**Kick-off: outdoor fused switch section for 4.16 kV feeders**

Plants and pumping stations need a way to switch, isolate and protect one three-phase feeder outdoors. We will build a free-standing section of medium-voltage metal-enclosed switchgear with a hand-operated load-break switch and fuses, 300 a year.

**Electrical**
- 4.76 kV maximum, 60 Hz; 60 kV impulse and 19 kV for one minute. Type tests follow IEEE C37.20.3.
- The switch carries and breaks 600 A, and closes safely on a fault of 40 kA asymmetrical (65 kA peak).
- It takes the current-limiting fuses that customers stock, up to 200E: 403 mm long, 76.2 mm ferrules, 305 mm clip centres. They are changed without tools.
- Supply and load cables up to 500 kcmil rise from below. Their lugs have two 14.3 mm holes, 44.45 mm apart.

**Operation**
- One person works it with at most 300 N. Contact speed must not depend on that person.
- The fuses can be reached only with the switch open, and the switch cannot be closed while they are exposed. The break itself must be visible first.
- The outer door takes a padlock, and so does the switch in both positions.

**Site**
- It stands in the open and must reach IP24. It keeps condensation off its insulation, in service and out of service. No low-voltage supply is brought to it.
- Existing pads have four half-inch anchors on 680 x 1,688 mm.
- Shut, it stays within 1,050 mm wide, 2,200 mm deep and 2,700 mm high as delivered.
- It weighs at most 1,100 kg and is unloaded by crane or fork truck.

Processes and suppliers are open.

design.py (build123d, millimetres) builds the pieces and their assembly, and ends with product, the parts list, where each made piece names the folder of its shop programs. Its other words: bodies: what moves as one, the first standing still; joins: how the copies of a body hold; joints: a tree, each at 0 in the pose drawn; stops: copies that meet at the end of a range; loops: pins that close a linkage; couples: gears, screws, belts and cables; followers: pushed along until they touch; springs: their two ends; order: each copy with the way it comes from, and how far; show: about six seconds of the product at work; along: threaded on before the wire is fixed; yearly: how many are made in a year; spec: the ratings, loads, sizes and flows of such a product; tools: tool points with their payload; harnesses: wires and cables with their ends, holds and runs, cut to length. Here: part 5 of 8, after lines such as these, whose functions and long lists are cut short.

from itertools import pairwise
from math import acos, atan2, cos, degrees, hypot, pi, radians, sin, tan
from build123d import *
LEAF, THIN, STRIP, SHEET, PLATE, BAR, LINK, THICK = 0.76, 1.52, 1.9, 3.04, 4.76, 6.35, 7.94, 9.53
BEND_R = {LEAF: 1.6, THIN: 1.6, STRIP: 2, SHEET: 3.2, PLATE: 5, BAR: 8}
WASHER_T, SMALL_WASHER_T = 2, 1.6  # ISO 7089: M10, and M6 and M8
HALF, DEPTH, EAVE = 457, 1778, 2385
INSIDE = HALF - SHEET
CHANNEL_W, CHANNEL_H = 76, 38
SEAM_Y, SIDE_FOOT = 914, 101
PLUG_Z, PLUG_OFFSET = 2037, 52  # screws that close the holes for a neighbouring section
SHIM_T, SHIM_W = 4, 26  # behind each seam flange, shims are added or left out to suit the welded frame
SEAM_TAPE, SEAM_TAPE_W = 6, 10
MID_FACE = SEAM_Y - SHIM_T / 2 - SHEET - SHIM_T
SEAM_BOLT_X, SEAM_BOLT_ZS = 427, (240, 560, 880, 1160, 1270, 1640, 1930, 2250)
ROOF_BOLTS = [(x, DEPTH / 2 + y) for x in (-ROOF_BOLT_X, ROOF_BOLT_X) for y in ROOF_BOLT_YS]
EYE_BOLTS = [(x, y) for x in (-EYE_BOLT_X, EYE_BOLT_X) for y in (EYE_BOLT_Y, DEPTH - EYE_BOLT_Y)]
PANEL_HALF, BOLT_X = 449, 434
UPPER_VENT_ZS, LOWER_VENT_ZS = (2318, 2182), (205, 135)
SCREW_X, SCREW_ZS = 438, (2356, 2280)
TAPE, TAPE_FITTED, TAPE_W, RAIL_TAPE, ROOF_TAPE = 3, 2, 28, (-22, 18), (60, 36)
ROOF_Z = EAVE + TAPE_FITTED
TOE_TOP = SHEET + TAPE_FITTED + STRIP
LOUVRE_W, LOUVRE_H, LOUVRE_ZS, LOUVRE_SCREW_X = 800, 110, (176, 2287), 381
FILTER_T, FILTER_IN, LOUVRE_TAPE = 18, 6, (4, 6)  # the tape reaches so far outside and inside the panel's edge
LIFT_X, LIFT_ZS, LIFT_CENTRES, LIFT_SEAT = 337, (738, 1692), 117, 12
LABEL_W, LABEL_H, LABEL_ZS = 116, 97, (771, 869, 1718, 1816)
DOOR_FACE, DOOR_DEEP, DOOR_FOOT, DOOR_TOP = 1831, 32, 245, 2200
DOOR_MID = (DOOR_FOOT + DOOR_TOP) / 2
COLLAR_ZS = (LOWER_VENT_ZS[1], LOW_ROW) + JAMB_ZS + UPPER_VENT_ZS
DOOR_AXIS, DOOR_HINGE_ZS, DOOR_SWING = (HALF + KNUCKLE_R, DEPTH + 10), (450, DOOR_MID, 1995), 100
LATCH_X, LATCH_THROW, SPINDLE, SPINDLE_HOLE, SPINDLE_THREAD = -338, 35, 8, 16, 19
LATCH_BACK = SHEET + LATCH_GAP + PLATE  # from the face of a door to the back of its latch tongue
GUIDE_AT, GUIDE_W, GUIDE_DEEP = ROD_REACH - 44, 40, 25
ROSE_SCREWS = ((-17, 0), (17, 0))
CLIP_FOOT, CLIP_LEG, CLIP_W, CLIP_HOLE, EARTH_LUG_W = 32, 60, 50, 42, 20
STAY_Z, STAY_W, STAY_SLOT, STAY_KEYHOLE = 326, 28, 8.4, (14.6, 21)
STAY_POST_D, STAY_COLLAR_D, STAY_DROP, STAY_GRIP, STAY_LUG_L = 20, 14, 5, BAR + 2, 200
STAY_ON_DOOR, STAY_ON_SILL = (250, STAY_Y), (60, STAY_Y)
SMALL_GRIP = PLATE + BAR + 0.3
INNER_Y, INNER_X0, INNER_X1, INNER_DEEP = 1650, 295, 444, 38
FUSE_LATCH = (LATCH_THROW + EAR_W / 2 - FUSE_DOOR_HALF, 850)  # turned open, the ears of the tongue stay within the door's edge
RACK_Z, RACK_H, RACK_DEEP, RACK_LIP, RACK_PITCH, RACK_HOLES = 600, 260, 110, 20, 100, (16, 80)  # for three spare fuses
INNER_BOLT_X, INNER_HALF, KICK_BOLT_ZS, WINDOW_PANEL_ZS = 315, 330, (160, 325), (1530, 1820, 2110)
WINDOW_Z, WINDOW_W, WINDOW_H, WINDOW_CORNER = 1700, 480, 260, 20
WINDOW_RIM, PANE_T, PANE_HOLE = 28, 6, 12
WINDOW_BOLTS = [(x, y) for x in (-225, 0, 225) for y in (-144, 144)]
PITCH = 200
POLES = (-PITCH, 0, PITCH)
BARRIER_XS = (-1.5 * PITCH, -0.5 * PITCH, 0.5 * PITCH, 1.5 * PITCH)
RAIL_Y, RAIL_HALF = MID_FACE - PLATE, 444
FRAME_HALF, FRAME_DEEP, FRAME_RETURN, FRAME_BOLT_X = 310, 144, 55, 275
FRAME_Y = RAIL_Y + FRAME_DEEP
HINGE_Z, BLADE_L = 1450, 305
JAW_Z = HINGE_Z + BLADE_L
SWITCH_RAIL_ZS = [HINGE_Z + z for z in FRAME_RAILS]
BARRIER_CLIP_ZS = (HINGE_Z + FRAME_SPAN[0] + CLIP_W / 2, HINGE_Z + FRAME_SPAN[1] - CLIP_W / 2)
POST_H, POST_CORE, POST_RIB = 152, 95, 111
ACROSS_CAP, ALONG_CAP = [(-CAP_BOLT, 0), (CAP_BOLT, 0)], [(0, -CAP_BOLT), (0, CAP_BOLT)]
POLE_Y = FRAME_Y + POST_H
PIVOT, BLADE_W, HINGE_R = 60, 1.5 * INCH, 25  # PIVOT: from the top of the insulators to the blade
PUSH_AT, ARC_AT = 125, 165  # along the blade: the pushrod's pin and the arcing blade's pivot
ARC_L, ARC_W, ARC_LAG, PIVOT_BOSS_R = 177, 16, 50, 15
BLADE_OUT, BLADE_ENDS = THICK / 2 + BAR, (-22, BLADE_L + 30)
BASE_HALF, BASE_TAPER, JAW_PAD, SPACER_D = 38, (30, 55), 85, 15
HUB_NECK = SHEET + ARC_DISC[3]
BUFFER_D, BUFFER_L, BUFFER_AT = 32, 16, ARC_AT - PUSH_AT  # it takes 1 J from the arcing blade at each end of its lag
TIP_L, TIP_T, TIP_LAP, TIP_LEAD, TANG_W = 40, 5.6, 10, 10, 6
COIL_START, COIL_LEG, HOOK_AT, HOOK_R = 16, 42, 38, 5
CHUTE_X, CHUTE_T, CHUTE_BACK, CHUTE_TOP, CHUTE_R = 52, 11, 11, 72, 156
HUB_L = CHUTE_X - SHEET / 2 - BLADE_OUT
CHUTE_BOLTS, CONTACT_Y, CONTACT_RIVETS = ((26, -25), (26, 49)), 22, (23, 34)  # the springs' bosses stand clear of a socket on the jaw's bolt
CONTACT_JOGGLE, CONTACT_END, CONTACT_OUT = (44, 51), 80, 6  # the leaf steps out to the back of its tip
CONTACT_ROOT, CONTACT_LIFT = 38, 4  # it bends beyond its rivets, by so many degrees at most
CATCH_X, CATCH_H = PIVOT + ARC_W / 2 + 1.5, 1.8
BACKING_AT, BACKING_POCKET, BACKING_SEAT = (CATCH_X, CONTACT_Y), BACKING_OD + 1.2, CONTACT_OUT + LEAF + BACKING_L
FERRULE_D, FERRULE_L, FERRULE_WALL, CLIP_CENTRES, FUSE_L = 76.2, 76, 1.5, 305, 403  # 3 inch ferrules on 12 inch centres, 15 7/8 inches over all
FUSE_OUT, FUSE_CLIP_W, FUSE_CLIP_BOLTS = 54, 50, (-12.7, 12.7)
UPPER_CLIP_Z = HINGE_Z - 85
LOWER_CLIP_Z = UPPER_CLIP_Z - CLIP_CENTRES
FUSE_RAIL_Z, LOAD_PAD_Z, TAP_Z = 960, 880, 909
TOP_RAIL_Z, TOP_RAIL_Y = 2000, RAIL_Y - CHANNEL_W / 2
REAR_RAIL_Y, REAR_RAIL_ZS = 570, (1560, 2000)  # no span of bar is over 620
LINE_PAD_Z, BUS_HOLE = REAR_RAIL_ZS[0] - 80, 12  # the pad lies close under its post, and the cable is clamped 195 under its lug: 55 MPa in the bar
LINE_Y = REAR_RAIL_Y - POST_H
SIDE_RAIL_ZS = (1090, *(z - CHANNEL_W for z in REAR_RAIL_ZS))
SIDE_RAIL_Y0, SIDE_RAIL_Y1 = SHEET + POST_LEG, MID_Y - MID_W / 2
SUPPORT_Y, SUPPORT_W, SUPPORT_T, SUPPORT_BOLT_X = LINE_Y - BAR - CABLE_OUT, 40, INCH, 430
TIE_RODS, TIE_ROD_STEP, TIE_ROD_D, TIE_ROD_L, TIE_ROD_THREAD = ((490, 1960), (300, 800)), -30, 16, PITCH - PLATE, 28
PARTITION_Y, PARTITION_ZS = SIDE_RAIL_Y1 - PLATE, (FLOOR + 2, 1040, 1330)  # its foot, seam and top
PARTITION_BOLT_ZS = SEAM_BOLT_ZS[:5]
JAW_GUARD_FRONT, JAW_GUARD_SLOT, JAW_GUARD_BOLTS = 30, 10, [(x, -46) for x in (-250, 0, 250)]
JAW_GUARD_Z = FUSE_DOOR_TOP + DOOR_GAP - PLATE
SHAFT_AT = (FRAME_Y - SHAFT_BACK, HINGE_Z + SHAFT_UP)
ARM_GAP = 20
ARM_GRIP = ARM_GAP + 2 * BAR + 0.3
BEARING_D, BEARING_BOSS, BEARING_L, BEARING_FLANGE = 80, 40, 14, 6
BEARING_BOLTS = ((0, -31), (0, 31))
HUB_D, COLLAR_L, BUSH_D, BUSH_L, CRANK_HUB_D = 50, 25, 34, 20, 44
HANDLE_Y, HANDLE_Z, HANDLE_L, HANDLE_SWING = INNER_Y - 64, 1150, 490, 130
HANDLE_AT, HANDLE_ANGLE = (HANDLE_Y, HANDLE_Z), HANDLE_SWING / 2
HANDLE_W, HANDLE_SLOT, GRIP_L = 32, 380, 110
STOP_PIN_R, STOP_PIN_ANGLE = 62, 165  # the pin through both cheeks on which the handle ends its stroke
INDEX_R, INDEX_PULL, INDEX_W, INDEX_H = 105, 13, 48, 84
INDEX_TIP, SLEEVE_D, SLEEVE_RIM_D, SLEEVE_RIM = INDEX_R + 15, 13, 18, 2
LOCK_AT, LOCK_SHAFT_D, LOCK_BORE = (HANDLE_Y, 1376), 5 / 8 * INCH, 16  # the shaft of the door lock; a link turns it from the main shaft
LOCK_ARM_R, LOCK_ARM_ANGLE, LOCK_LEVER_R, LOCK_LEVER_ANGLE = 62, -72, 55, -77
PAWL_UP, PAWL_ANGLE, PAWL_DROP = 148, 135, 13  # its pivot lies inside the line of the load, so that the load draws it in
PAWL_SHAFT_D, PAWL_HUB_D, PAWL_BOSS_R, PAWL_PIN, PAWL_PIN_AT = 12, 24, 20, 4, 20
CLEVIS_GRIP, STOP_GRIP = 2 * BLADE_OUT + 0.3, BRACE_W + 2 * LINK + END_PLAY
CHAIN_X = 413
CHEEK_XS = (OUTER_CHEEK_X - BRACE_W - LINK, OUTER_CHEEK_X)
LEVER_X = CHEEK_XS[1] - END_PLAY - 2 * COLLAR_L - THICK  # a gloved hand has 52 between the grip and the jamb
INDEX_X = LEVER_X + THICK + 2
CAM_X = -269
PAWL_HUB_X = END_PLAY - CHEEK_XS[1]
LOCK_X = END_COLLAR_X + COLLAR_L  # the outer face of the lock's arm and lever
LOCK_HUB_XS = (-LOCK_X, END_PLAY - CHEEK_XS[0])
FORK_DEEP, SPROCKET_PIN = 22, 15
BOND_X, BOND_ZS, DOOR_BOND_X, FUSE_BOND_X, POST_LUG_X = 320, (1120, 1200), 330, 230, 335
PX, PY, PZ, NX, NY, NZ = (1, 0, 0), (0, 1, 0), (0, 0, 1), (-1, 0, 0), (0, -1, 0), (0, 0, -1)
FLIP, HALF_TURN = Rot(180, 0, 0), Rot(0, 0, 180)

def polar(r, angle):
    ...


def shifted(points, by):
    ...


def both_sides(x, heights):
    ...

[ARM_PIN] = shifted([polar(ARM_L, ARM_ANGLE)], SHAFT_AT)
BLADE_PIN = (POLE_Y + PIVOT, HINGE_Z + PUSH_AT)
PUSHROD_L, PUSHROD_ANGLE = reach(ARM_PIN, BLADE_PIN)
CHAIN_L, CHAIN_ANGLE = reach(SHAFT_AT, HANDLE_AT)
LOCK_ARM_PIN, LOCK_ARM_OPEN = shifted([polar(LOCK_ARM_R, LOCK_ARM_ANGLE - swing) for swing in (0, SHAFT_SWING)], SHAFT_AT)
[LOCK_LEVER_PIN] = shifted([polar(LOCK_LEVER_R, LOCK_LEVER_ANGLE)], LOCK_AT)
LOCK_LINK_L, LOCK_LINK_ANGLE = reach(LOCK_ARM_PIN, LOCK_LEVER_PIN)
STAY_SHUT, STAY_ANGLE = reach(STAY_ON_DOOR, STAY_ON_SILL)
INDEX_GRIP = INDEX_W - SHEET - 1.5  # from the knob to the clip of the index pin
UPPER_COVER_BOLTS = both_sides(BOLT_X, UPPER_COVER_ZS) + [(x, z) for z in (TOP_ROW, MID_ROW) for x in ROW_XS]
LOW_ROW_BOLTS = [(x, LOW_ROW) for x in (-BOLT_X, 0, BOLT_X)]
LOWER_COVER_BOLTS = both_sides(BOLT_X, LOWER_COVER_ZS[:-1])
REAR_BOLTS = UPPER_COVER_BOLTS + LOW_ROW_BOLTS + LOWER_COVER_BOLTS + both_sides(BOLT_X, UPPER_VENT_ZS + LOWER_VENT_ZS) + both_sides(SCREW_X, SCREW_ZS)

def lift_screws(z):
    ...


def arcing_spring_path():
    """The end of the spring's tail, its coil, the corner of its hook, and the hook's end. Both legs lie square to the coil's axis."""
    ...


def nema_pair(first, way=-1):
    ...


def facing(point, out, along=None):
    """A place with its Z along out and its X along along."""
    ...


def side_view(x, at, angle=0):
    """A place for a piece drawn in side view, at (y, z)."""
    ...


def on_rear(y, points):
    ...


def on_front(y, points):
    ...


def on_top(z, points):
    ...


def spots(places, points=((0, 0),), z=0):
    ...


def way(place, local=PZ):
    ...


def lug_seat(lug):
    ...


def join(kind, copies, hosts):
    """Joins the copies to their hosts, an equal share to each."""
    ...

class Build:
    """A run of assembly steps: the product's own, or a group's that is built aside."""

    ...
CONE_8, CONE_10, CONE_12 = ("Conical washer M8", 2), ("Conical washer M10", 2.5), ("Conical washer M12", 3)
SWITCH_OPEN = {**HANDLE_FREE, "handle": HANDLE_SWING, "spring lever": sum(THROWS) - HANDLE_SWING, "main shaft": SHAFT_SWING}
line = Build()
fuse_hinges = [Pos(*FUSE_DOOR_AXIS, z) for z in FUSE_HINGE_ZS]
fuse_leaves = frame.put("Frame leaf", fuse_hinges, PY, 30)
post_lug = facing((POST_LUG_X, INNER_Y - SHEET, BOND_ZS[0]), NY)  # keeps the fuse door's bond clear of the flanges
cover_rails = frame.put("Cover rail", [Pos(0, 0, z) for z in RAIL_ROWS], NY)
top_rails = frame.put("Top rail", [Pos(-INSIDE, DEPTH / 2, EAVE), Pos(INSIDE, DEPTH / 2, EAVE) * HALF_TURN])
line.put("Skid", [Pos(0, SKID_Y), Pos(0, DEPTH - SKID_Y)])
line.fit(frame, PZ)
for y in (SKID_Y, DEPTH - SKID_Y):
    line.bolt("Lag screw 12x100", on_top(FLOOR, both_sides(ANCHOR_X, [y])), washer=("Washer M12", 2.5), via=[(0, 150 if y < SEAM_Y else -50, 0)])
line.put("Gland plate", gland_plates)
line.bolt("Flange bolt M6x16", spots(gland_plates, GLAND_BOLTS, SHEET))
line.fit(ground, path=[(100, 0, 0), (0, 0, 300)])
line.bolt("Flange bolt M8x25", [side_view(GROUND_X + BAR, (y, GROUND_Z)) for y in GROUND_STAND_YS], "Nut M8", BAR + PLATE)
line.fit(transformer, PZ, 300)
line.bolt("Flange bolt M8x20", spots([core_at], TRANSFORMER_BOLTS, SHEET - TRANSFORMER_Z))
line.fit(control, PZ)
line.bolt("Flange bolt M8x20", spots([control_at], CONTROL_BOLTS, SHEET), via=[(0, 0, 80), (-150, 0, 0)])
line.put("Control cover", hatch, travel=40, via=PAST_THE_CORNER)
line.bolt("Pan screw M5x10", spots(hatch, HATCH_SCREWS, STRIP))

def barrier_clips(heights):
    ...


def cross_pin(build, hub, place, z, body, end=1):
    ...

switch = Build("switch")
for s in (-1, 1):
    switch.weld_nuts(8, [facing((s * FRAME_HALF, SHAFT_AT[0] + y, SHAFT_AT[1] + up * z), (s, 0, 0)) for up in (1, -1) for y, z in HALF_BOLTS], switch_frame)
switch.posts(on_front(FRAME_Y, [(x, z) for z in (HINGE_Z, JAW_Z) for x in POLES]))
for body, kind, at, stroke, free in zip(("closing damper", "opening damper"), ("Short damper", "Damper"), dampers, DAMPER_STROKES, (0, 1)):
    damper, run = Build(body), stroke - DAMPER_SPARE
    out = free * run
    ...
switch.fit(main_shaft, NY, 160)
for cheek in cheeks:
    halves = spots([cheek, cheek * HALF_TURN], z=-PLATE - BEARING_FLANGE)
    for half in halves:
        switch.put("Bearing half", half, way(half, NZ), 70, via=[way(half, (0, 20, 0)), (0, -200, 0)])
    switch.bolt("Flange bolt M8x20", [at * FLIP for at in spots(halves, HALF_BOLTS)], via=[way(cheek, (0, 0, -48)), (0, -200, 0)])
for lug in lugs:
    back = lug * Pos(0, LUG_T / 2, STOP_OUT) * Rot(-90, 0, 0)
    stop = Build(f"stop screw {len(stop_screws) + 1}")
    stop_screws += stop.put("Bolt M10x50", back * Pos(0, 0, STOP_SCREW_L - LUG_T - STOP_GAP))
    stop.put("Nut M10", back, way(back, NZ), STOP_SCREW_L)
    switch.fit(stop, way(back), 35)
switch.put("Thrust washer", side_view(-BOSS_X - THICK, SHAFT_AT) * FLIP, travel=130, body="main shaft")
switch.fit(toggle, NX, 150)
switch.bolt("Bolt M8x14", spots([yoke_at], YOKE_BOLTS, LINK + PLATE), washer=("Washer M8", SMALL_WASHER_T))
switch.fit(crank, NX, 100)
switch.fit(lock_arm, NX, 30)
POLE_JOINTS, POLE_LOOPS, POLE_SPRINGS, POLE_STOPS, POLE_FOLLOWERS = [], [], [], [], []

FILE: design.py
for phase, x in zip("ABC", POLES):
    blade_body, arc_body, rod_body = f"blade {phase}", f"arcing blade {phase}", f"pushrod {phase}"
    hinge, jaw = side_view(x, (POLE_Y, HINGE_Z)), side_view(x, (POLE_Y, JAW_Z))
    pivot, slot = hinge * Pos(PIVOT, 0), jaw * Pos(0, 0, CHUTE_X)
    switch.put("Hinge terminal", hinge, PY)
    switch.bolt("Bolt M10x25", spots(on_front(POLE_Y + THICK, [(x, HINGE_Z)]), ACROSS_CAP), washer=CONE_10)

    chute, catches = Build(f"arc chute {phase}"), {}
    sides = {f"arcing contact {phase}{k}": slot * Pos(0, CONTACT_Y) * turn for k, turn in enumerate((Rot(), FLIP), 1)}
    chute.put("Chute bracket", jaw)
    for body, side in sides.items():
        contact = Build(body)
        leaf = contact.put("Arcing contact", side)
        catches[body] = contact.put("Contact tip", side, way(side, NZ), body=body)
        join("solder", catches[body], leaf)  # silver brazed between electrodes, so that the leaf's root keeps its temper
        chute.fit(contact, way(side))
        POLE_JOINTS.append({"name": body, "type": "hinge", "on": "cabinet", "moves": body, "flexes": leaf[0], "range": [0, CONTACT_LIFT],
                            "at": (side * Pos(CONTACT_ROOT, 0, (PLATE + LEAF) / 2)).position, "axis": way(side, NY)})
    chute.put("Rivet", spots([slot], [(u, CONTACT_Y) for u in CONTACT_RIVETS], PLATE / 2 + LEAF), travel=12)
    for body, side in sides.items():
        foot, head = (side * Pos(CATCH_X, 0, z) for z in (CONTACT_OUT + LEAF, BACKING_SEAT))
        POLE_SPRINGS.append({"copy": chute.put("Backing spring", foot)[0], "from": [body, foot.position], "to": ["cabinet", head.position]})
    join("glue", chute.put("Chute half A", slot, PX), chute.put("Chute half B", slot, NX))
    chute.bolt("Insulating bolt M5x30", spots([slot], CHUTE_BOLTS, CHUTE_T), "Insulating nut M5", 2 * CHUTE_T)  # they pass through the live bracket
    switch.fit(chute, PY)
    switch.put("Jaw terminal", jaw * Pos(PLATE, 0), NX, 15, via=[(0, 170, 0)])
    switch.bolt("Bolt M10x30", spots(on_front(POLE_Y + PLATE + THICK, [(x, JAW_Z)]), ACROSS_CAP), washer=CONE_10)

    blade = Build(f"blades {phase}", blade_body)
    blade.put("Main blade", pivot * Pos(0, 0, -BLADE_OUT))
    blade.put("Blade spacer", pivot * Pos(0, ARC_AT, -THICK / 2))
    blade.put("Jaw spacer", pivot * Pos(0, BLADE_L, -THICK / 2))
    blade.put("Main blade", pivot * Pos(0, 0, THICK / 2))
    blade.jaw_bolt(pivot * Pos(0, BLADE_L))
    switch.fit(blade, PY, 130)
    switch.hinge_bolt(pivot, blade_body)
    arcing, arc = Build(arc_body, blade_body), pivot * Pos(0, ARC_AT)
    arcing.put("Pivot hub", arc * Pos(0, 0, BLADE_OUT))
    coil = arcing.put("Arcing spring", arc * Pos(0, 0, COIL_START))
    whip = arcing.put("Arcing blade", arc * Pos(0, 0, CHUTE_X), body=arc_body)
    tip = arcing.put("Arcing tip", arc * Pos(0, ARC_L - TIP_L, CHUTE_X), PZ, 20, arc_body)
    join("solder", tip, whip)  # silver brazed with a torch
    switch.fit(arcing, path=[(0, 0, -30), (0, 200, 0)])
    switch.put("Pivot spring", arc * Pos(0, 0, CHUTE_X + SHEET / 2), travel=10, body=blade_body)
    switch.put("Washer M10", arc * Pos(0, 0, BLADE_OUT + HUB_L + HUB_NECK), travel=10, body=blade_body)
    switch.bolt("Bolt M10x80", [arc * Pos(0, 0, BLADE_OUT + HUB_L + HUB_NECK + WASHER_T)], "Locknut M10", 2 * BLADE_OUT + HUB_L + HUB_NECK + WASHER_T, body=blade_body)
    push, buffer_end = pivot * Pos(0, PUSH_AT), CHUTE_X + BUFFER_L / 2
    pushrod = Build(rod_body, rod_body)
    pushrod.put("Pushrod", side_view(x, ARM_PIN, PUSHROD_ANGLE))
    pushrod.put("Blade spacer", push * Pos(0, 0, -THICK / 2), body=blade_body)
    switch.fit(pushrod, (0, *polar(-1, PUSHROD_ANGLE)), 560)
    switch.put("Buffer hub", push * Pos(0, 0, BLADE_OUT), travel=60, body=blade_body)
    buffer = switch.put("Buffer", push * Pos(0, 0, buffer_end - BUFFER_L), travel=20, body=blade_body)
    switch.put("Washer M10", push * Pos(0, 0, buffer_end), travel=10, body=blade_body)
    switch.bolt("Bolt M10x90", [push * Pos(0, 0, buffer_end + WASHER_T)], "Locknut M10", BLADE_OUT + buffer_end + WASHER_T, body=blade_body)
    switch.pin("Arm pin", "E-clip 8", [side_view(x - ARM_GAP / 2 - BAR, ARM_PIN) * FLIP], ARM_GRIP, "main shaft")

    POLE_JOINTS += [
        {"name": blade_body, "type": "hinge", "on": "cabinet", "moves": blade_body, "at": pivot.position, "axis": NX},
        {"name": rod_body, "type": "hinge", "on": "main shaft", "moves": rod_body, "at": (x, *ARM_PIN), "axis": NX},
        {"name": arc_body, "type": "hinge", "on": blade_body, "moves": arc_body, "at": (arc * Pos(0, 0, CHUTE_X)).position, "axis": PX,
         "range": [0, ARC_LAG], "after": SWITCH_OPEN}]  # it lags while the blades open, and not after
    POLE_LOOPS.append({"between": [rod_body, blade_body], "at": (x, *BLADE_PIN), "axis": PX})
    tail, hook = ((arc * Pos(0, 0, COIL_START) * Pos(end)).position for end in arcing_spring_path()[::3])
    POLE_SPRINGS.append({"copy": coil[0], "from": [blade_body, tail], "to": [arc_body, hook]})
    POLE_STOPS += [{"joint": arc_body, "at": at, "between": whip + buffer} for at in (0, ARC_LAG)]
    POLE_FOLLOWERS += [{"joint": body, "between": catch + tip, "toward": -1} for body, catch in catches.items()]

line.fit(switch, path=[(0, 180, 0), (950, 0, 0)])
line.bolt("Bolt M10x25", on_rear(RAIL_Y - PLATE, both_sides(FRAME_BOLT_X, SWITCH_RAIL_ZS)), "Locknut M10", 2 * PLATE)

# ---------------------------------------------------------------- Fuse mounting
mount = Build("fuse mounting")
fuse_channel = mount.put("Fuse channel", Pos(0, FRAME_Y, FUSE_RAIL_Z))
join("weld", mount.put("Clip angle", barrier_clips([FUSE_RAIL_Z])), fuse_channel)
mount.posts(on_front(FRAME_Y, [(x, FUSE_RAIL_Z) for x in POLES]))
mount.put("Load bar", [Pos(x, POLE_Y, FUSE_RAIL_Z) for x in POLES], PY)
mount.bolt("Bolt M10x25", spots(on_front(POLE_Y + THICK, [(x, FUSE_RAIL_Z) for x in POLES]), ALONG_CAP), washer=CONE_10)
load_lugs = on_front(POLE_Y + THICK, [(x, LOAD_PAD_Z) for x in POLES])
mount.put("Cable lug", load_lugs)
mount.bolt("Bolt M12x35", spots(load_lugs, nema_pair(0), BAR), "Nut M12", BAR + THICK, CONE_12)
tap_seats = on_front(POLE_Y + THICK, both_sides(PITCH, [TAP_Z]))
tap_bolts = mount.bolt("Bolt M6x20", tap_seats, "Nut M6", THICK, ("Lock washer M6", 0.7), nut_via=[(0, 0, -8), (60, 0, 0), (0, 0, -200)])
line.fit(mount, PY)
line.bolt("Bolt M10x25", on_rear(RAIL_Y - PLATE, both_sides(FRAME_BOLT_X, [FUSE_RAIL_Z])), "Locknut M10", 2 * PLATE)
clip_spots = [(x, z) for x in POLES for z in (LOWER_CLIP_Z, UPPER_CLIP_Z)]
fuse_clips = line.put("Fuse clip", [Pos(x, POLE_Y + THICK, z) * Rot(0, 180 * (z == UPPER_CLIP_Z), 0) for x, z in clip_spots], PY)
line.bolt("Bolt M8x25", spots(on_front(POLE_Y + THICK + STRIP, clip_spots), [(0, z) for z in FUSE_CLIP_BOLTS]), "Nut M8", THICK + STRIP, CONE_8)

# ---------------------------------------------------------------- Partition, bus, barriers and fuses
line.put("Lower partition", on_rear(SIDE_RAIL_Y1, [(0, 0)]), PX, 2 * HALF)
line.put("Upper partition", on_rear(SIDE_RAIL_Y1, [(0, 0)]), PZ, 110, via=[(2 * HALF, 0, 0)])
for s in (-1, 1):
    line.bolt("Flange bolt M8x20", on_rear(PARTITION_Y, [(s * SEAM_BOLT_X, z) for z in PARTITION_BOLT_ZS]), via=[(100 * s, 0, 0)])
line.posts(on_top(TOP_RAIL_Z, [(x, TOP_RAIL_Y) for x in POLES]), via=[(0, 0, -40), (0, -200, 0)])
rear_posts = [(x, z) for z in REAR_RAIL_ZS for x in POLES]
line.posts(on_rear(REAR_RAIL_Y, rear_posts))
line.put("Phase bar", [Pos(x, LINE_Y) for x in POLES], PZ, 1200)
line.bolt("Bolt M10x25", spots(on_top(TOP_RAIL_Z + POST_H + BAR, [(x, TOP_RAIL_Y) for x in POLES]), ALONG_CAP), washer=CONE_10)
line.bolt("Bolt M10x25", spots(on_rear(LINE_Y - BAR, rear_posts), ALONG_CAP), washer=CONE_10)
line.bolt("Bolt M12x35", spots(on_front(POLE_Y + PLATE + THICK + BAR, [(x, JAW_Z) for x in POLES]), nema_pair(JAW_PAD, 1)), "Nut M12", BAR + THICK, CONE_12)
line_lugs = on_rear(LINE_Y - BAR, [(x, LINE_PAD_Z) for x in POLES])
line.put("Cable lug", line_lugs)
line.bolt("Bolt M12x35", spots(line_lugs, nema_pair(0), BAR), "Nut M12", 2 * BAR, CONE_12, nut_via=[(0, 40, 0), (0, 0, -100), (2 * HALF, 0, 0)])
cleat, support_z = Build("cable clamp"), SIDE_RAIL_ZS[0] + CHANNEL_W / 2
supports = [Pos(0, SUPPORT_Y, support_z) * turn for turn in (Rot(), HALF_TURN)]
for support in supports:
    cleat.put("Cable support", support)
cleat.bolt("Bolt M10x100", on_rear(SUPPORT_Y - SUPPORT_W, [(x, support_z + SUPPORT_T / 2) for x in BARRIER_XS]), "Locknut M10", 2 * SUPPORT_W, ("Washer M10", WASHER_T))
line.fit(cleat, PZ)
line.bolt("Bolt M8x40", spots(supports, both_sides(SUPPORT_BOLT_X, [SUPPORT_W / 2]), SUPPORT_T), washer=("Washer M8", SMALL_WASHER_T))

barriers = line.put("Barrier", [side_view(x, (FRAME_Y, 0)) for x in BARRIER_XS], PZ, 1700)
for clips in (barrier_clips([FUSE_RAIL_Z, *BARRIER_CLIP_ZS])[k::4] for k in range(4)):
    line.bolt("Flange bolt M8x20", [clip * Pos(-PLATE, 0, CLIP_HOLE) * Rot(0, -90, 0) for clip in clips], "Nut M8", PLATE + SHEET)
tie_rods = [side_view(x, at) for x in POLES for at in shifted(TIE_RODS, (FRAME_Y, TIE_ROD_STEP * (x == 0)))]
line.put("Tie rod", tie_rods, PY, 45)
for rods, onward in ((tie_rods[::2], [(0, 0, 500)]), (tie_rods[1::2], [(0, 0, -120), (-2 * HALF, 0, 0)])):
    for end in (Rot(), FLIP):
        line.bolt("Insulating bolt M5x30", spots([rod * end for rod in rods], z=TIE_ROD_L / 2 + PLATE), via=[(0, 45, 0), *onward])
line.fuses("Power", on_top(UPPER_CLIP_Z - CLIP_CENTRES / 2, [(x, POLE_Y + THICK + FUSE_OUT) for x in POLES]), FUSE_L - FERRULE_L, fuse_clips, PY)

# ---------------------------------------------------------------- Inner front
window = Build("window panel")
window_panel = window.put("Window panel", Pos(0, INNER_Y))
jaw_guard_at = Pos(0, INNER_Y, JAW_GUARD_Z)
window.weld_nuts(6, spots([jaw_guard_at], JAW_GUARD_BOLTS, PLATE + SHEET), window_panel)
[pane] = on_rear(INNER_Y, [(0, WINDOW_Z)])
join("glue", window.put("Window gasket", pane), window_panel)
window.put("Window pane", pane * Pos(0, 0, TAPE_FITTED))
window.put("Window spacer", spots([pane], WINDOW_BOLTS))
window.put("Window frame", pane * Pos(0, 0, TAPE_FITTED + PANE_T))
window.bolt("Bolt M6x20", on_front(INNER_Y + SHEET, shifted(WINDOW_BOLTS, (0, WINDOW_Z))), "Nut M6", TAPE_FITTED + PANE_T + 2 * SHEET)
line.fit(window, path=[(0, 40, 0), (0, 0, -80), (0, 400, 0)])
line.put("Kick panel", Pos(0, INNER_Y), PY, 40)
line.bolt("Flange bolt M6x16", on_front(INNER_Y + SHEET, both_sides(INNER_BOLT_X, KICK_BOLT_ZS + WINDOW_PANEL_ZS)))
line.put("Jaw guard", jaw_guard_at, PY, 760)
line.bolt("Flange bolt M6x16", [at * FLIP for at in spots([jaw_guard_at], JAW_GUARD_BOLTS)])


def door_handle(door, seat, body):
    """Fits a handle to a door, and gives the place of its latch tongue."""
    door.put("Handle rose", seat, travel=30)
    door.put("Door lever", seat, body=body)
    door.together()
    door.bolt("Pan screw M5x10", spots([seat * FLIP], ROSE_SCREWS, SHEET))
    return seat * Pos(0, 0, -LATCH_BACK)


def door_earth(door, sheet, point):
    """Welds an earthing lug to the inside of a door."""
    lug = facing(point, NY, NX)
    join("weld", door.put("Earth lug", lug), sheet)
    return door.earth(lug_seat(lug), SHEET)


post_earths = [line.earth(seat, SHEET) for seat in (lug_seat(post_lug), *on_front(INNER_Y, [(BOND_X, BOND_ZS[1])]))]
fuse_door = Build("fuse door", "fuse door")
fuse_pan = fuse_door.put("Fuse door", Pos(0, INNER_Y))
join("weld", fuse_door.put("Door leaf", fuse_hinges, PY) + fuse_door.put("Door keeper", Pos(CAM_X, *LOCK_AT), NY), fuse_pan)
join("weld", fuse_door.put("Fuse rack", Pos(0, INNER_Y - SHEET, RACK_Z), NY), fuse_pan)
fuse_door_earth = door_earth(fuse_door, fuse_pan, (FUSE_BOND_X, INNER_Y - SHEET, BOND_ZS[0]))
tongue = door_handle(fuse_door, *on_front(INNER_Y, [FUSE_LATCH]), "fuse door latch")
line.fit(fuse_door, PY, 300)
join("press", line.put("Hinge pin", fuse_hinges, PZ, 105), fuse_leaves)
FROM_THE_SIDE = [(60, 0, 0), (0, -100, 0), (-400, 0, 0)]
line.put("Latch tongue", tongue, NY, 5, "fuse door latch", FROM_THE_SIDE)
line.bolt("Flange bolt M6x16", [tongue * FLIP], body="fuse door latch", via=FROM_THE_SIDE)

# ---------------------------------------------------------------- Handle, interlock and chain
UNDER_THE_BRACE = [(0, -140, 0), (0, 0, -280), (-700, 0, 0)]
for seat, onward in ((side_view(-CHEEK_XS[0], HANDLE_AT), UNDER_THE_BRACE), (side_view(-CHEEK_XS[1] - LINK, HANDLE_AT) * FLIP, ())):
    line.put("Bearing", seat, NY, 140)
    line.bolt("Bolt M8x14", spots([seat], BEARING_BOLTS, BEARING_FLANGE), via=onward)
lever = Build("handle", "handle")
lever_at, hub_at = side_view(-LEVER_X - THICK, HANDLE_AT, HANDLE_ANGLE), side_view(-LEVER_X - THICK, HANDLE_AT, 90) * FLIP
handle = lever.put("Handle", lever_at)
handle_hub = lever.put("Collar", hub_at)
join("weld", handle_hub, handle)
line.fit(lever, path=[(0, *polar(-HANDLE_L - 90, HANDLE_ANGLE)), (-200, 0, 0)])
join("glue", line.put("Handle grip", lever_at, way(lever_at, PX), GRIP_L + 5, "handle"), handle)
spacer_at = hub_at * Pos(0, 0, COLLAR_L)
spacer = line.put("Collar", spacer_at, NZ, 150, "handle")
sprocket_at = side_view(-CHAIN_X, HANDLE_AT, CHAIN_ANGLE + 90) * FLIP
line.put("Thrust washer", side_view(-CHEEK_XS[1] - LINK - BEARING_L, HANDLE_AT) * FLIP, NY, 120)
handle_sprocket = line.put("Handle sprocket", sprocket_at, NY, 120, "handle")
line.put("Handle shaft", side_view(0, HANDLE_AT), NX, 180, "handle")
cross_pin(line, handle_hub, hub_at, COLLAR_L / 2, "handle", -1)
cross_pin(line, spacer, spacer_at, COLLAR_L / 2, "handle", -1)
cross_pin(line, handle_sprocket, sprocket_at, SPROCKET_PIN, "handle", -1)
stop_pin = line.pin("Stop pin", "E-clip 12", spots([side_view(-CHEEK_XS[0], HANDLE_AT)], [polar(STOP_PIN_R, STOP_PIN_ANGLE)]), STOP_GRIP, via=UNDER_THE_BRACE)
line.put("Chain", side_view(-CHAIN_X, SHAFT_AT, CHAIN_ANGLE), in_place="opened")
PAWL_AT = (HANDLE_Y, HANDLE_Z + PAWL_UP)
pawl, pawl_hub_at = Build("pawl", "pawl"), side_view(PAWL_HUB_X, PAWL_AT, 90)
pawl_hub = pawl.put("Pawl hub", pawl_hub_at)
join("weld", pawl.put("Interlock pawl", side_view(-LEVER_X - THICK, PAWL_AT, -PAWL_DROP)), pawl_hub)
line.fit(pawl, PZ, 60)
rocker = Build("pawl shaft", "pawl")
join("weld", rocker.put("Pawl shaft", side_view(0, PAWL_AT, 90)), rocker.put("Pawl finger", side_view(CAM_X, PAWL_AT)))
line.fit(rocker, path=[(140, 0, 0), *UNDER_THE_BRACE])
join("press", line.put("Pawl pin", pawl_hub_at * Pos(0, PAWL_HUB_D / 2, PAWL_PIN_AT) * Rot(90, 0, 0), NY, PAWL_HUB_D + 2, "pawl"), pawl_hub)


def lock_pin(build, hub, place):
    join("press", build.put("Lock pin", place * Pos(0, PAWL_HUB_D / 2, PAWL_PIN_AT) * Rot(90, 0, 0), NY, PAWL_HUB_D + 2, "lock"), hub)


lever_hub_at, cam_hub_at = (side_view(x, LOCK_AT, 90) for x in LOCK_HUB_XS)
lock = Build("lock shaft", "lock")
cam_hub = lock.put("Lock hub", cam_hub_at)
join("weld", lock.put("Interlock cam", side_view(CAM_X, LOCK_AT)), cam_hub)
lock.put("Lock shaft", side_view(0, LOCK_AT, 90), NX)
lock_pin(lock, cam_hub, cam_hub_at)
line.fit(lock, path=[(220, 0, 0), (0, 0, -80), *UNDER_THE_BRACE])
lock_lever = Build("lock lever", "lock")
lever_hub = lock_lever.put("Lock hub", lever_hub_at)
join("weld", lock_lever.put("Lock lever", side_view(-LOCK_X, LOCK_AT, LOCK_LEVER_ANGLE), NX), lever_hub)
line.fit(lock_lever, NX)
lock_pin(line, lever_hub, lever_hub_at)
line.put("Lock link", side_view(PLATE + 0.1 - LOCK_X, LOCK_ARM_PIN, LOCK_LINK_ANGLE), NZ, 60, "lock link", [(-100, 0, 0)])
line.pin("Link pin", "E-clip 6", [side_view(-LOCK_X, LOCK_ARM_PIN, 90) * FLIP], SMALL_GRIP, "main shaft")
line.pin("Link pin", "E-clip 6", [side_view(-LOCK_X, LOCK_LEVER_PIN) * FLIP], SMALL_GRIP, "lock")
index_at = side_view(-INDEX_X - INDEX_W, (HANDLE_Y + INDEX_R, HANDLE_Z), 180) * FLIP
index = Build("index spring", "index pin")
index.put("Index sleeve", index_at * Pos(0, 0, -INDEX_GRIP))
index.put("Index spring", index_at * Pos(0, 0, SLEEVE_RIM - INDEX_GRIP))
line.fit(index, PY, 30)
line.pin("Index pin", "E-clip 8", [index_at], INDEX_GRIP, "index pin")

# ---------------------------------------------------------------- Sides
# The ends of the sides' seams, and the seams of the collar, are bedded in sealant, which is not drawn
for s, name in ((-1, "Rear side A"), (1, "Rear side B")):
    seam, outward = [(s * SEAM_BOLT_X, z) for z in SEAM_BOLT_ZS], (s, 0, 0)
    line.put("Seam shim", on_front(MID_FACE, seam), outward)
    rear_side = line.put(name, Pos(s * HALF, 0), outward)
    line.put("Seam shim", on_front(SEAM_Y - SHIM_T / 2, seam), outward)
    join("glue", line.put("Seam seal", Pos(s * (INSIDE - BEND_R[SHEET] - SEAM_TAPE_W / 2), SEAM_Y - SHIM_T / 2), outward), rear_side)
line.put("Front side B", Pos(-HALF, DEPTH) * HALF_TURN, NX)
hinge_side = Build("hinge side")
side_sheet_a = hinge_side.put("Front side A", Pos(HALF, DEPTH) * HALF_TURN)
door_hinges = [Pos(*DOOR_AXIS, z) * Rot(0, 0, -90) for z in DOOR_HINGE_ZS]
door_leaves = hinge_side.put("Frame leaf", door_hinges, PX)
join("weld", door_leaves, side_sheet_a)
line.fit(hinge_side, PX)
SEAM_FACE = SEAM_Y + SHIM_T / 2 + SHEET
for z in SEAM_BOLT_ZS[:5]:  # these pass outside the chain, and under the barriers
    line.bolt("Flange bolt M8x30", on_front(SEAM_FACE, [(-SEAM_BOLT_X, z)]), via=[(-12, 0, 0), (0, 140, 0), (0, 0, 650 - z), (0, 250, 0), (786, 0, 0), (0, 0, EAVE)])
for s, heights in ((-1, SEAM_BOLT_ZS[5:]), (1, SEAM_BOLT_ZS)):
    line.bolt("Flange bolt M8x30", on_front(SEAM_FACE, [(s * SEAM_BOLT_X, z) for z in heights]), via=[(0, 200, 0), (-80 * s, 0, 0), (0, 0, EAVE)])
    for y, grip in ((SEAM_Y - PLUG_OFFSET, SHEET + PLATE), (SEAM_Y + PLUG_OFFSET, SHEET)):
        line.bolt("Button screw M6x16", [facing((s * HALF, y, PLUG_Z), (s, 0, 0))], "Nut M6", grip, nut_via=[(-100 * s, 0, 0)])


# ---------------------------------------------------------------- Collar and weather door
def vent_panel(name, y, inside, z):
    """A panel with the nuts for its louvres."""
    panel = Build(name.lower())
    sheet = panel.put(name, Pos(0, y))
    panel.weld_nuts(6, inside(y, both_sides(LOUVRE_SCREW_X, [z])), sheet)
    return panel


def louvres(seats, panels):
    screws = spots(seats, both_sides(LOUVRE_SCREW_X, [0]))
    join("glue", line.put("Louvre seal", seats), panels)
    line.put("Air filter", seats)
    line.put("Louvre spacer", screws, travel=20)
    line.put("Louvre panel", spots(seats, z=FILTER_T), travel=20)
    line.bolt("Pan screw M6x30", spots(screws, z=FILTER_T + THIN))


line.put("Jamb A", Pos(0, DEPTH), PY)
line.put("Jamb B", Pos(0, DEPTH), PY)
sill = Build("sill")
sill_sheet = sill.put("Sill", Pos(0, DEPTH))
stay_post = sill.put("Stay post", Pos(*STAY_ON_SILL, STAY_Z) * FLIP, PZ)
join("weld", stay_post, sill_sheet)
sill.weld_nuts(6, on_rear(DEPTH, both_sides(LOUVRE_SCREW_X, LOUVRE_ZS[:1])), sill_sheet)
line.fit(sill, PY)
line.fit(vent_panel("Header", DEPTH, on_rear, LOUVRE_ZS[1]), PY)
line.bolt("Flange bolt M8x20", on_front(DEPTH + SHEET, both_sides(BOLT_X, COLLAR_ZS)))
louvres(on_front(DEPTH + SHEET, [(0, z) for z in LOUVRE_ZS]), ["Sill-1", "Header-1"])

door = Build("weather door", "weather door")
DOOR_INSIDE = DOOR_FACE - SHEET
door_sheet = door.put("Weather door", Pos(0, DOOR_FACE))
join("weld", door.put("Door leaf", door_hinges, PX), door_sheet)
join("weld", door.put("Rod guide", [Pos(LATCH_X, DOOR_INSIDE, DOOR_MID + s * GUIDE_AT) for s in (-1, 1)], NY), door_sheet)
join("weld", door.put("Stay lug", Pos(*STAY_ON_DOOR, STAY_Z), NY), door_sheet)
weather_door_earth = door_earth(door, door_sheet, (DOOR_BOND_X, DOOR_INSIDE, BOND_ZS[1]))
join("glue", door.put("Door seal", Pos(0, DOOR_INSIDE), NY), door_sheet)
tongue = door_handle(door, *on_front(DOOR_FACE, [(LATCH_X, DOOR_MID)]), "door latch")
line.fit(door, PY)
join("press", line.put("Hinge pin", door_hinges, PZ, 105), door_leaves)
FROM_ABOVE = [(0, -15, 0), (150, 0, 0), (0, -75, 0), (0, 0, 2200)]
line.put("Latch tongue", tongue, NY, 6, "door latch", FROM_ABOVE)
ROD_JOINTS, ROD_LOOPS = [], []
for rod, turn in (("upper rod", 0), ("lower rod", 180)):
    ear = tongue * Rot(0, 0, turn) * Pos(0, LATCH_THROW)
    line.put("Latch rod", ear, way(ear, NY), 47, rod, [(0, -3, 0), (150, 0, 0), (0, -87, 0), (0, 0, 2200)])
    line.pin("Link pin", "E-clip 6", [ear * Pos(0, 0, -BAR - 0.1) * FLIP], SMALL_GRIP, "door latch", FROM_ABOVE)
    ROD_JOINTS.append({"name": rod, "type": "hinge", "on": "door latch", "moves": rod, "at": ear.position, "axis": PY})
    ROD_LOOPS.append({"between": ["weather door", rod], "type": "slot", "at": (ear * Pos(0, GUIDE_AT - LATCH_THROW / 2, SHEET)).position, "axis": PY, "along": PZ})
line.bolt("Flange bolt M6x16", [tongue * FLIP], body="door latch", via=FROM_ABOVE)
FROM_ABOVE = [(0, -80, 0), (0, 0, 2200)]
line.put("Wind stay", Pos(*STAY_ON_DOOR, STAY_Z) * Rot(0, 0, STAY_ANGLE), PZ, 15, "wind stay", FROM_ABOVE)
line.pin("Link pin", "E-clip 6", [Pos(*STAY_ON_DOOR, STAY_Z + BAR + 0.1)], SMALL_GRIP, "weather door", FROM_ABOVE)
line.put("Washer M8", Pos(*STAY_ON_SILL, STAY_Z + BAR + 0.2), travel=10, via=FROM_ABOVE)
line.put("E-clip 6", Pos(*STAY_ON_SILL, STAY_Z + STAY_GRIP), NX, 14, via=FROM_ABOVE)

# ---------------------------------------------------------------- Roof
join("glue", top_rails, line.put("Roof seal", Pos(0, 0, EAVE)))
line.put("Stop washer", on_top(EAVE, ROOF_BOLTS))
line.put("Stop ring", on_top(EAVE, EYE_BOLTS))
roof = line.put("Roof", Pos(0, 0, ROOF_Z))
join("glue", line.put("Toe seal", [Pos(0, DEPTH / 2, ROOF_Z) * turn for turn in (Rot(), HALF_TURN)]), roof)
line.put("Stop washer", on_top(ROOF_Z + SHEET, ROOF_BOLTS))
line.put("Stop ring", on_top(ROOF_Z + SHEET, EYE_BOLTS))
for k, turn in enumerate((Rot(), HALF_TURN), 1):
    roof_cap, cap_at = Build(f"roof cap {k}"), Pos(0, DEPTH / 2, ROOF_Z) * turn
    join("glue", roof_cap.put("Roof cap", cap_at), roof_cap.put("Cap felt", cap_at, NZ))
    line.fit(roof_cap, PZ)
line.bolt("Flange bolt M8x25", on_top(ROOF_Z + TOE_TOP, ROOF_BOLTS), washer=("Sealing washer M8", 2))
line.bolt("Bolt M16x30", on_top(ROOF_Z + TOE_TOP, EYE_BOLTS), washer=("Sealing washer M16", 3))

# ---------------------------------------------------------------- Rear face
COVER_Y, COVER_FACE = -TAPE_FITTED, -TAPE_FITTED - SHEET
join("glue", cover_rails, line.put("Cover seal", Pos(), NY, 20))
line.put("Stop washer", on_rear(0, REAR_BOLTS), travel=10)
line.fit(vent_panel("Lower vent panel", COVER_Y, on_front, LOUVRE_ZS[0]), NY)
line.bolt("Flange bolt M8x25", on_rear(COVER_FACE, both_sides(BOLT_X, LOWER_VENT_ZS)))
for name, z, labels, seats in (
        ("Lower cover", LIFT_ZS[0], LABEL_ZS[:2], on_rear(COVER_FACE, LOWER_COVER_BOLTS) + on_rear(COVER_FACE - SHEET, LOW_ROW_BOLTS)),
        ("Upper cover", LIFT_ZS[1], LABEL_ZS[2:], on_rear(COVER_FACE, UPPER_COVER_BOLTS))):
    cover = Build(name.lower())
    cover_sheet = cover.put(name, Pos(0, COVER_Y))
    cover.put("Lift handle", on_rear(COVER_FACE, both_sides(LIFT_X, [z])))
    cover.bolt("Socket screw M6x25", on_rear(COVER_FACE - LIFT_SEAT, lift_screws(z)), "Nut M6", LIFT_SEAT + SHEET)
    join("glue", cover.put("Warning label", on_rear(COVER_FACE, [(0, height) for height in labels])), cover_sheet)
    line.fit(cover, NY)
    line.bolt("Flange bolt M8x25", seats)
line.fit(vent_panel("Upper vent panel", COVER_Y, on_front, LOUVRE_ZS[1]), path=[(0, -30, 0), (0, 0, -60), (0, -100, 0)])
line.bolt("Flange bolt M8x25", on_rear(COVER_FACE, both_sides(BOLT_X, UPPER_VENT_ZS)))
line.bolt("Pan screw M5x16", on_rear(COVER_FACE, both_sides(SCREW_X, SCREW_ZS)))
louvres(on_rear(COVER_FACE, [(0, z) for z in LOUVRE_ZS]), ["Lower vent panel-1", "Upper vent panel-1"])

# ================================================================ Wiring
# Supplies: 4160 V, three phases, 600 A, by the site's cables to the line lugs; it leaves at the load lugs behind the 200E fuses.
#   4160 V, 0.24 A, from load bars A and C by the primary leads, through two 1E fuses, to the 1 kVA transformer.
#   It stands behind the fuse door, and is dead with the switch open.
#   120 V, 8.3 A at most, from the transformer's X1, through the 10 A fuse beside it, and X2, which is earthed at the ground bar.
# Load: the heater, 250 W and 2.1 A, by the heater feed in its conduit, the 6 A breaker, the breaker link, the thermostat and its own leads.
# Both interlocks are mechanical, and nothing else is electric.
def ring(size, bolt, seat, out):
    return {"on": bolt, "by": f"ring M{size}", "at": seat.position, "out": out, "row": way(seat)}
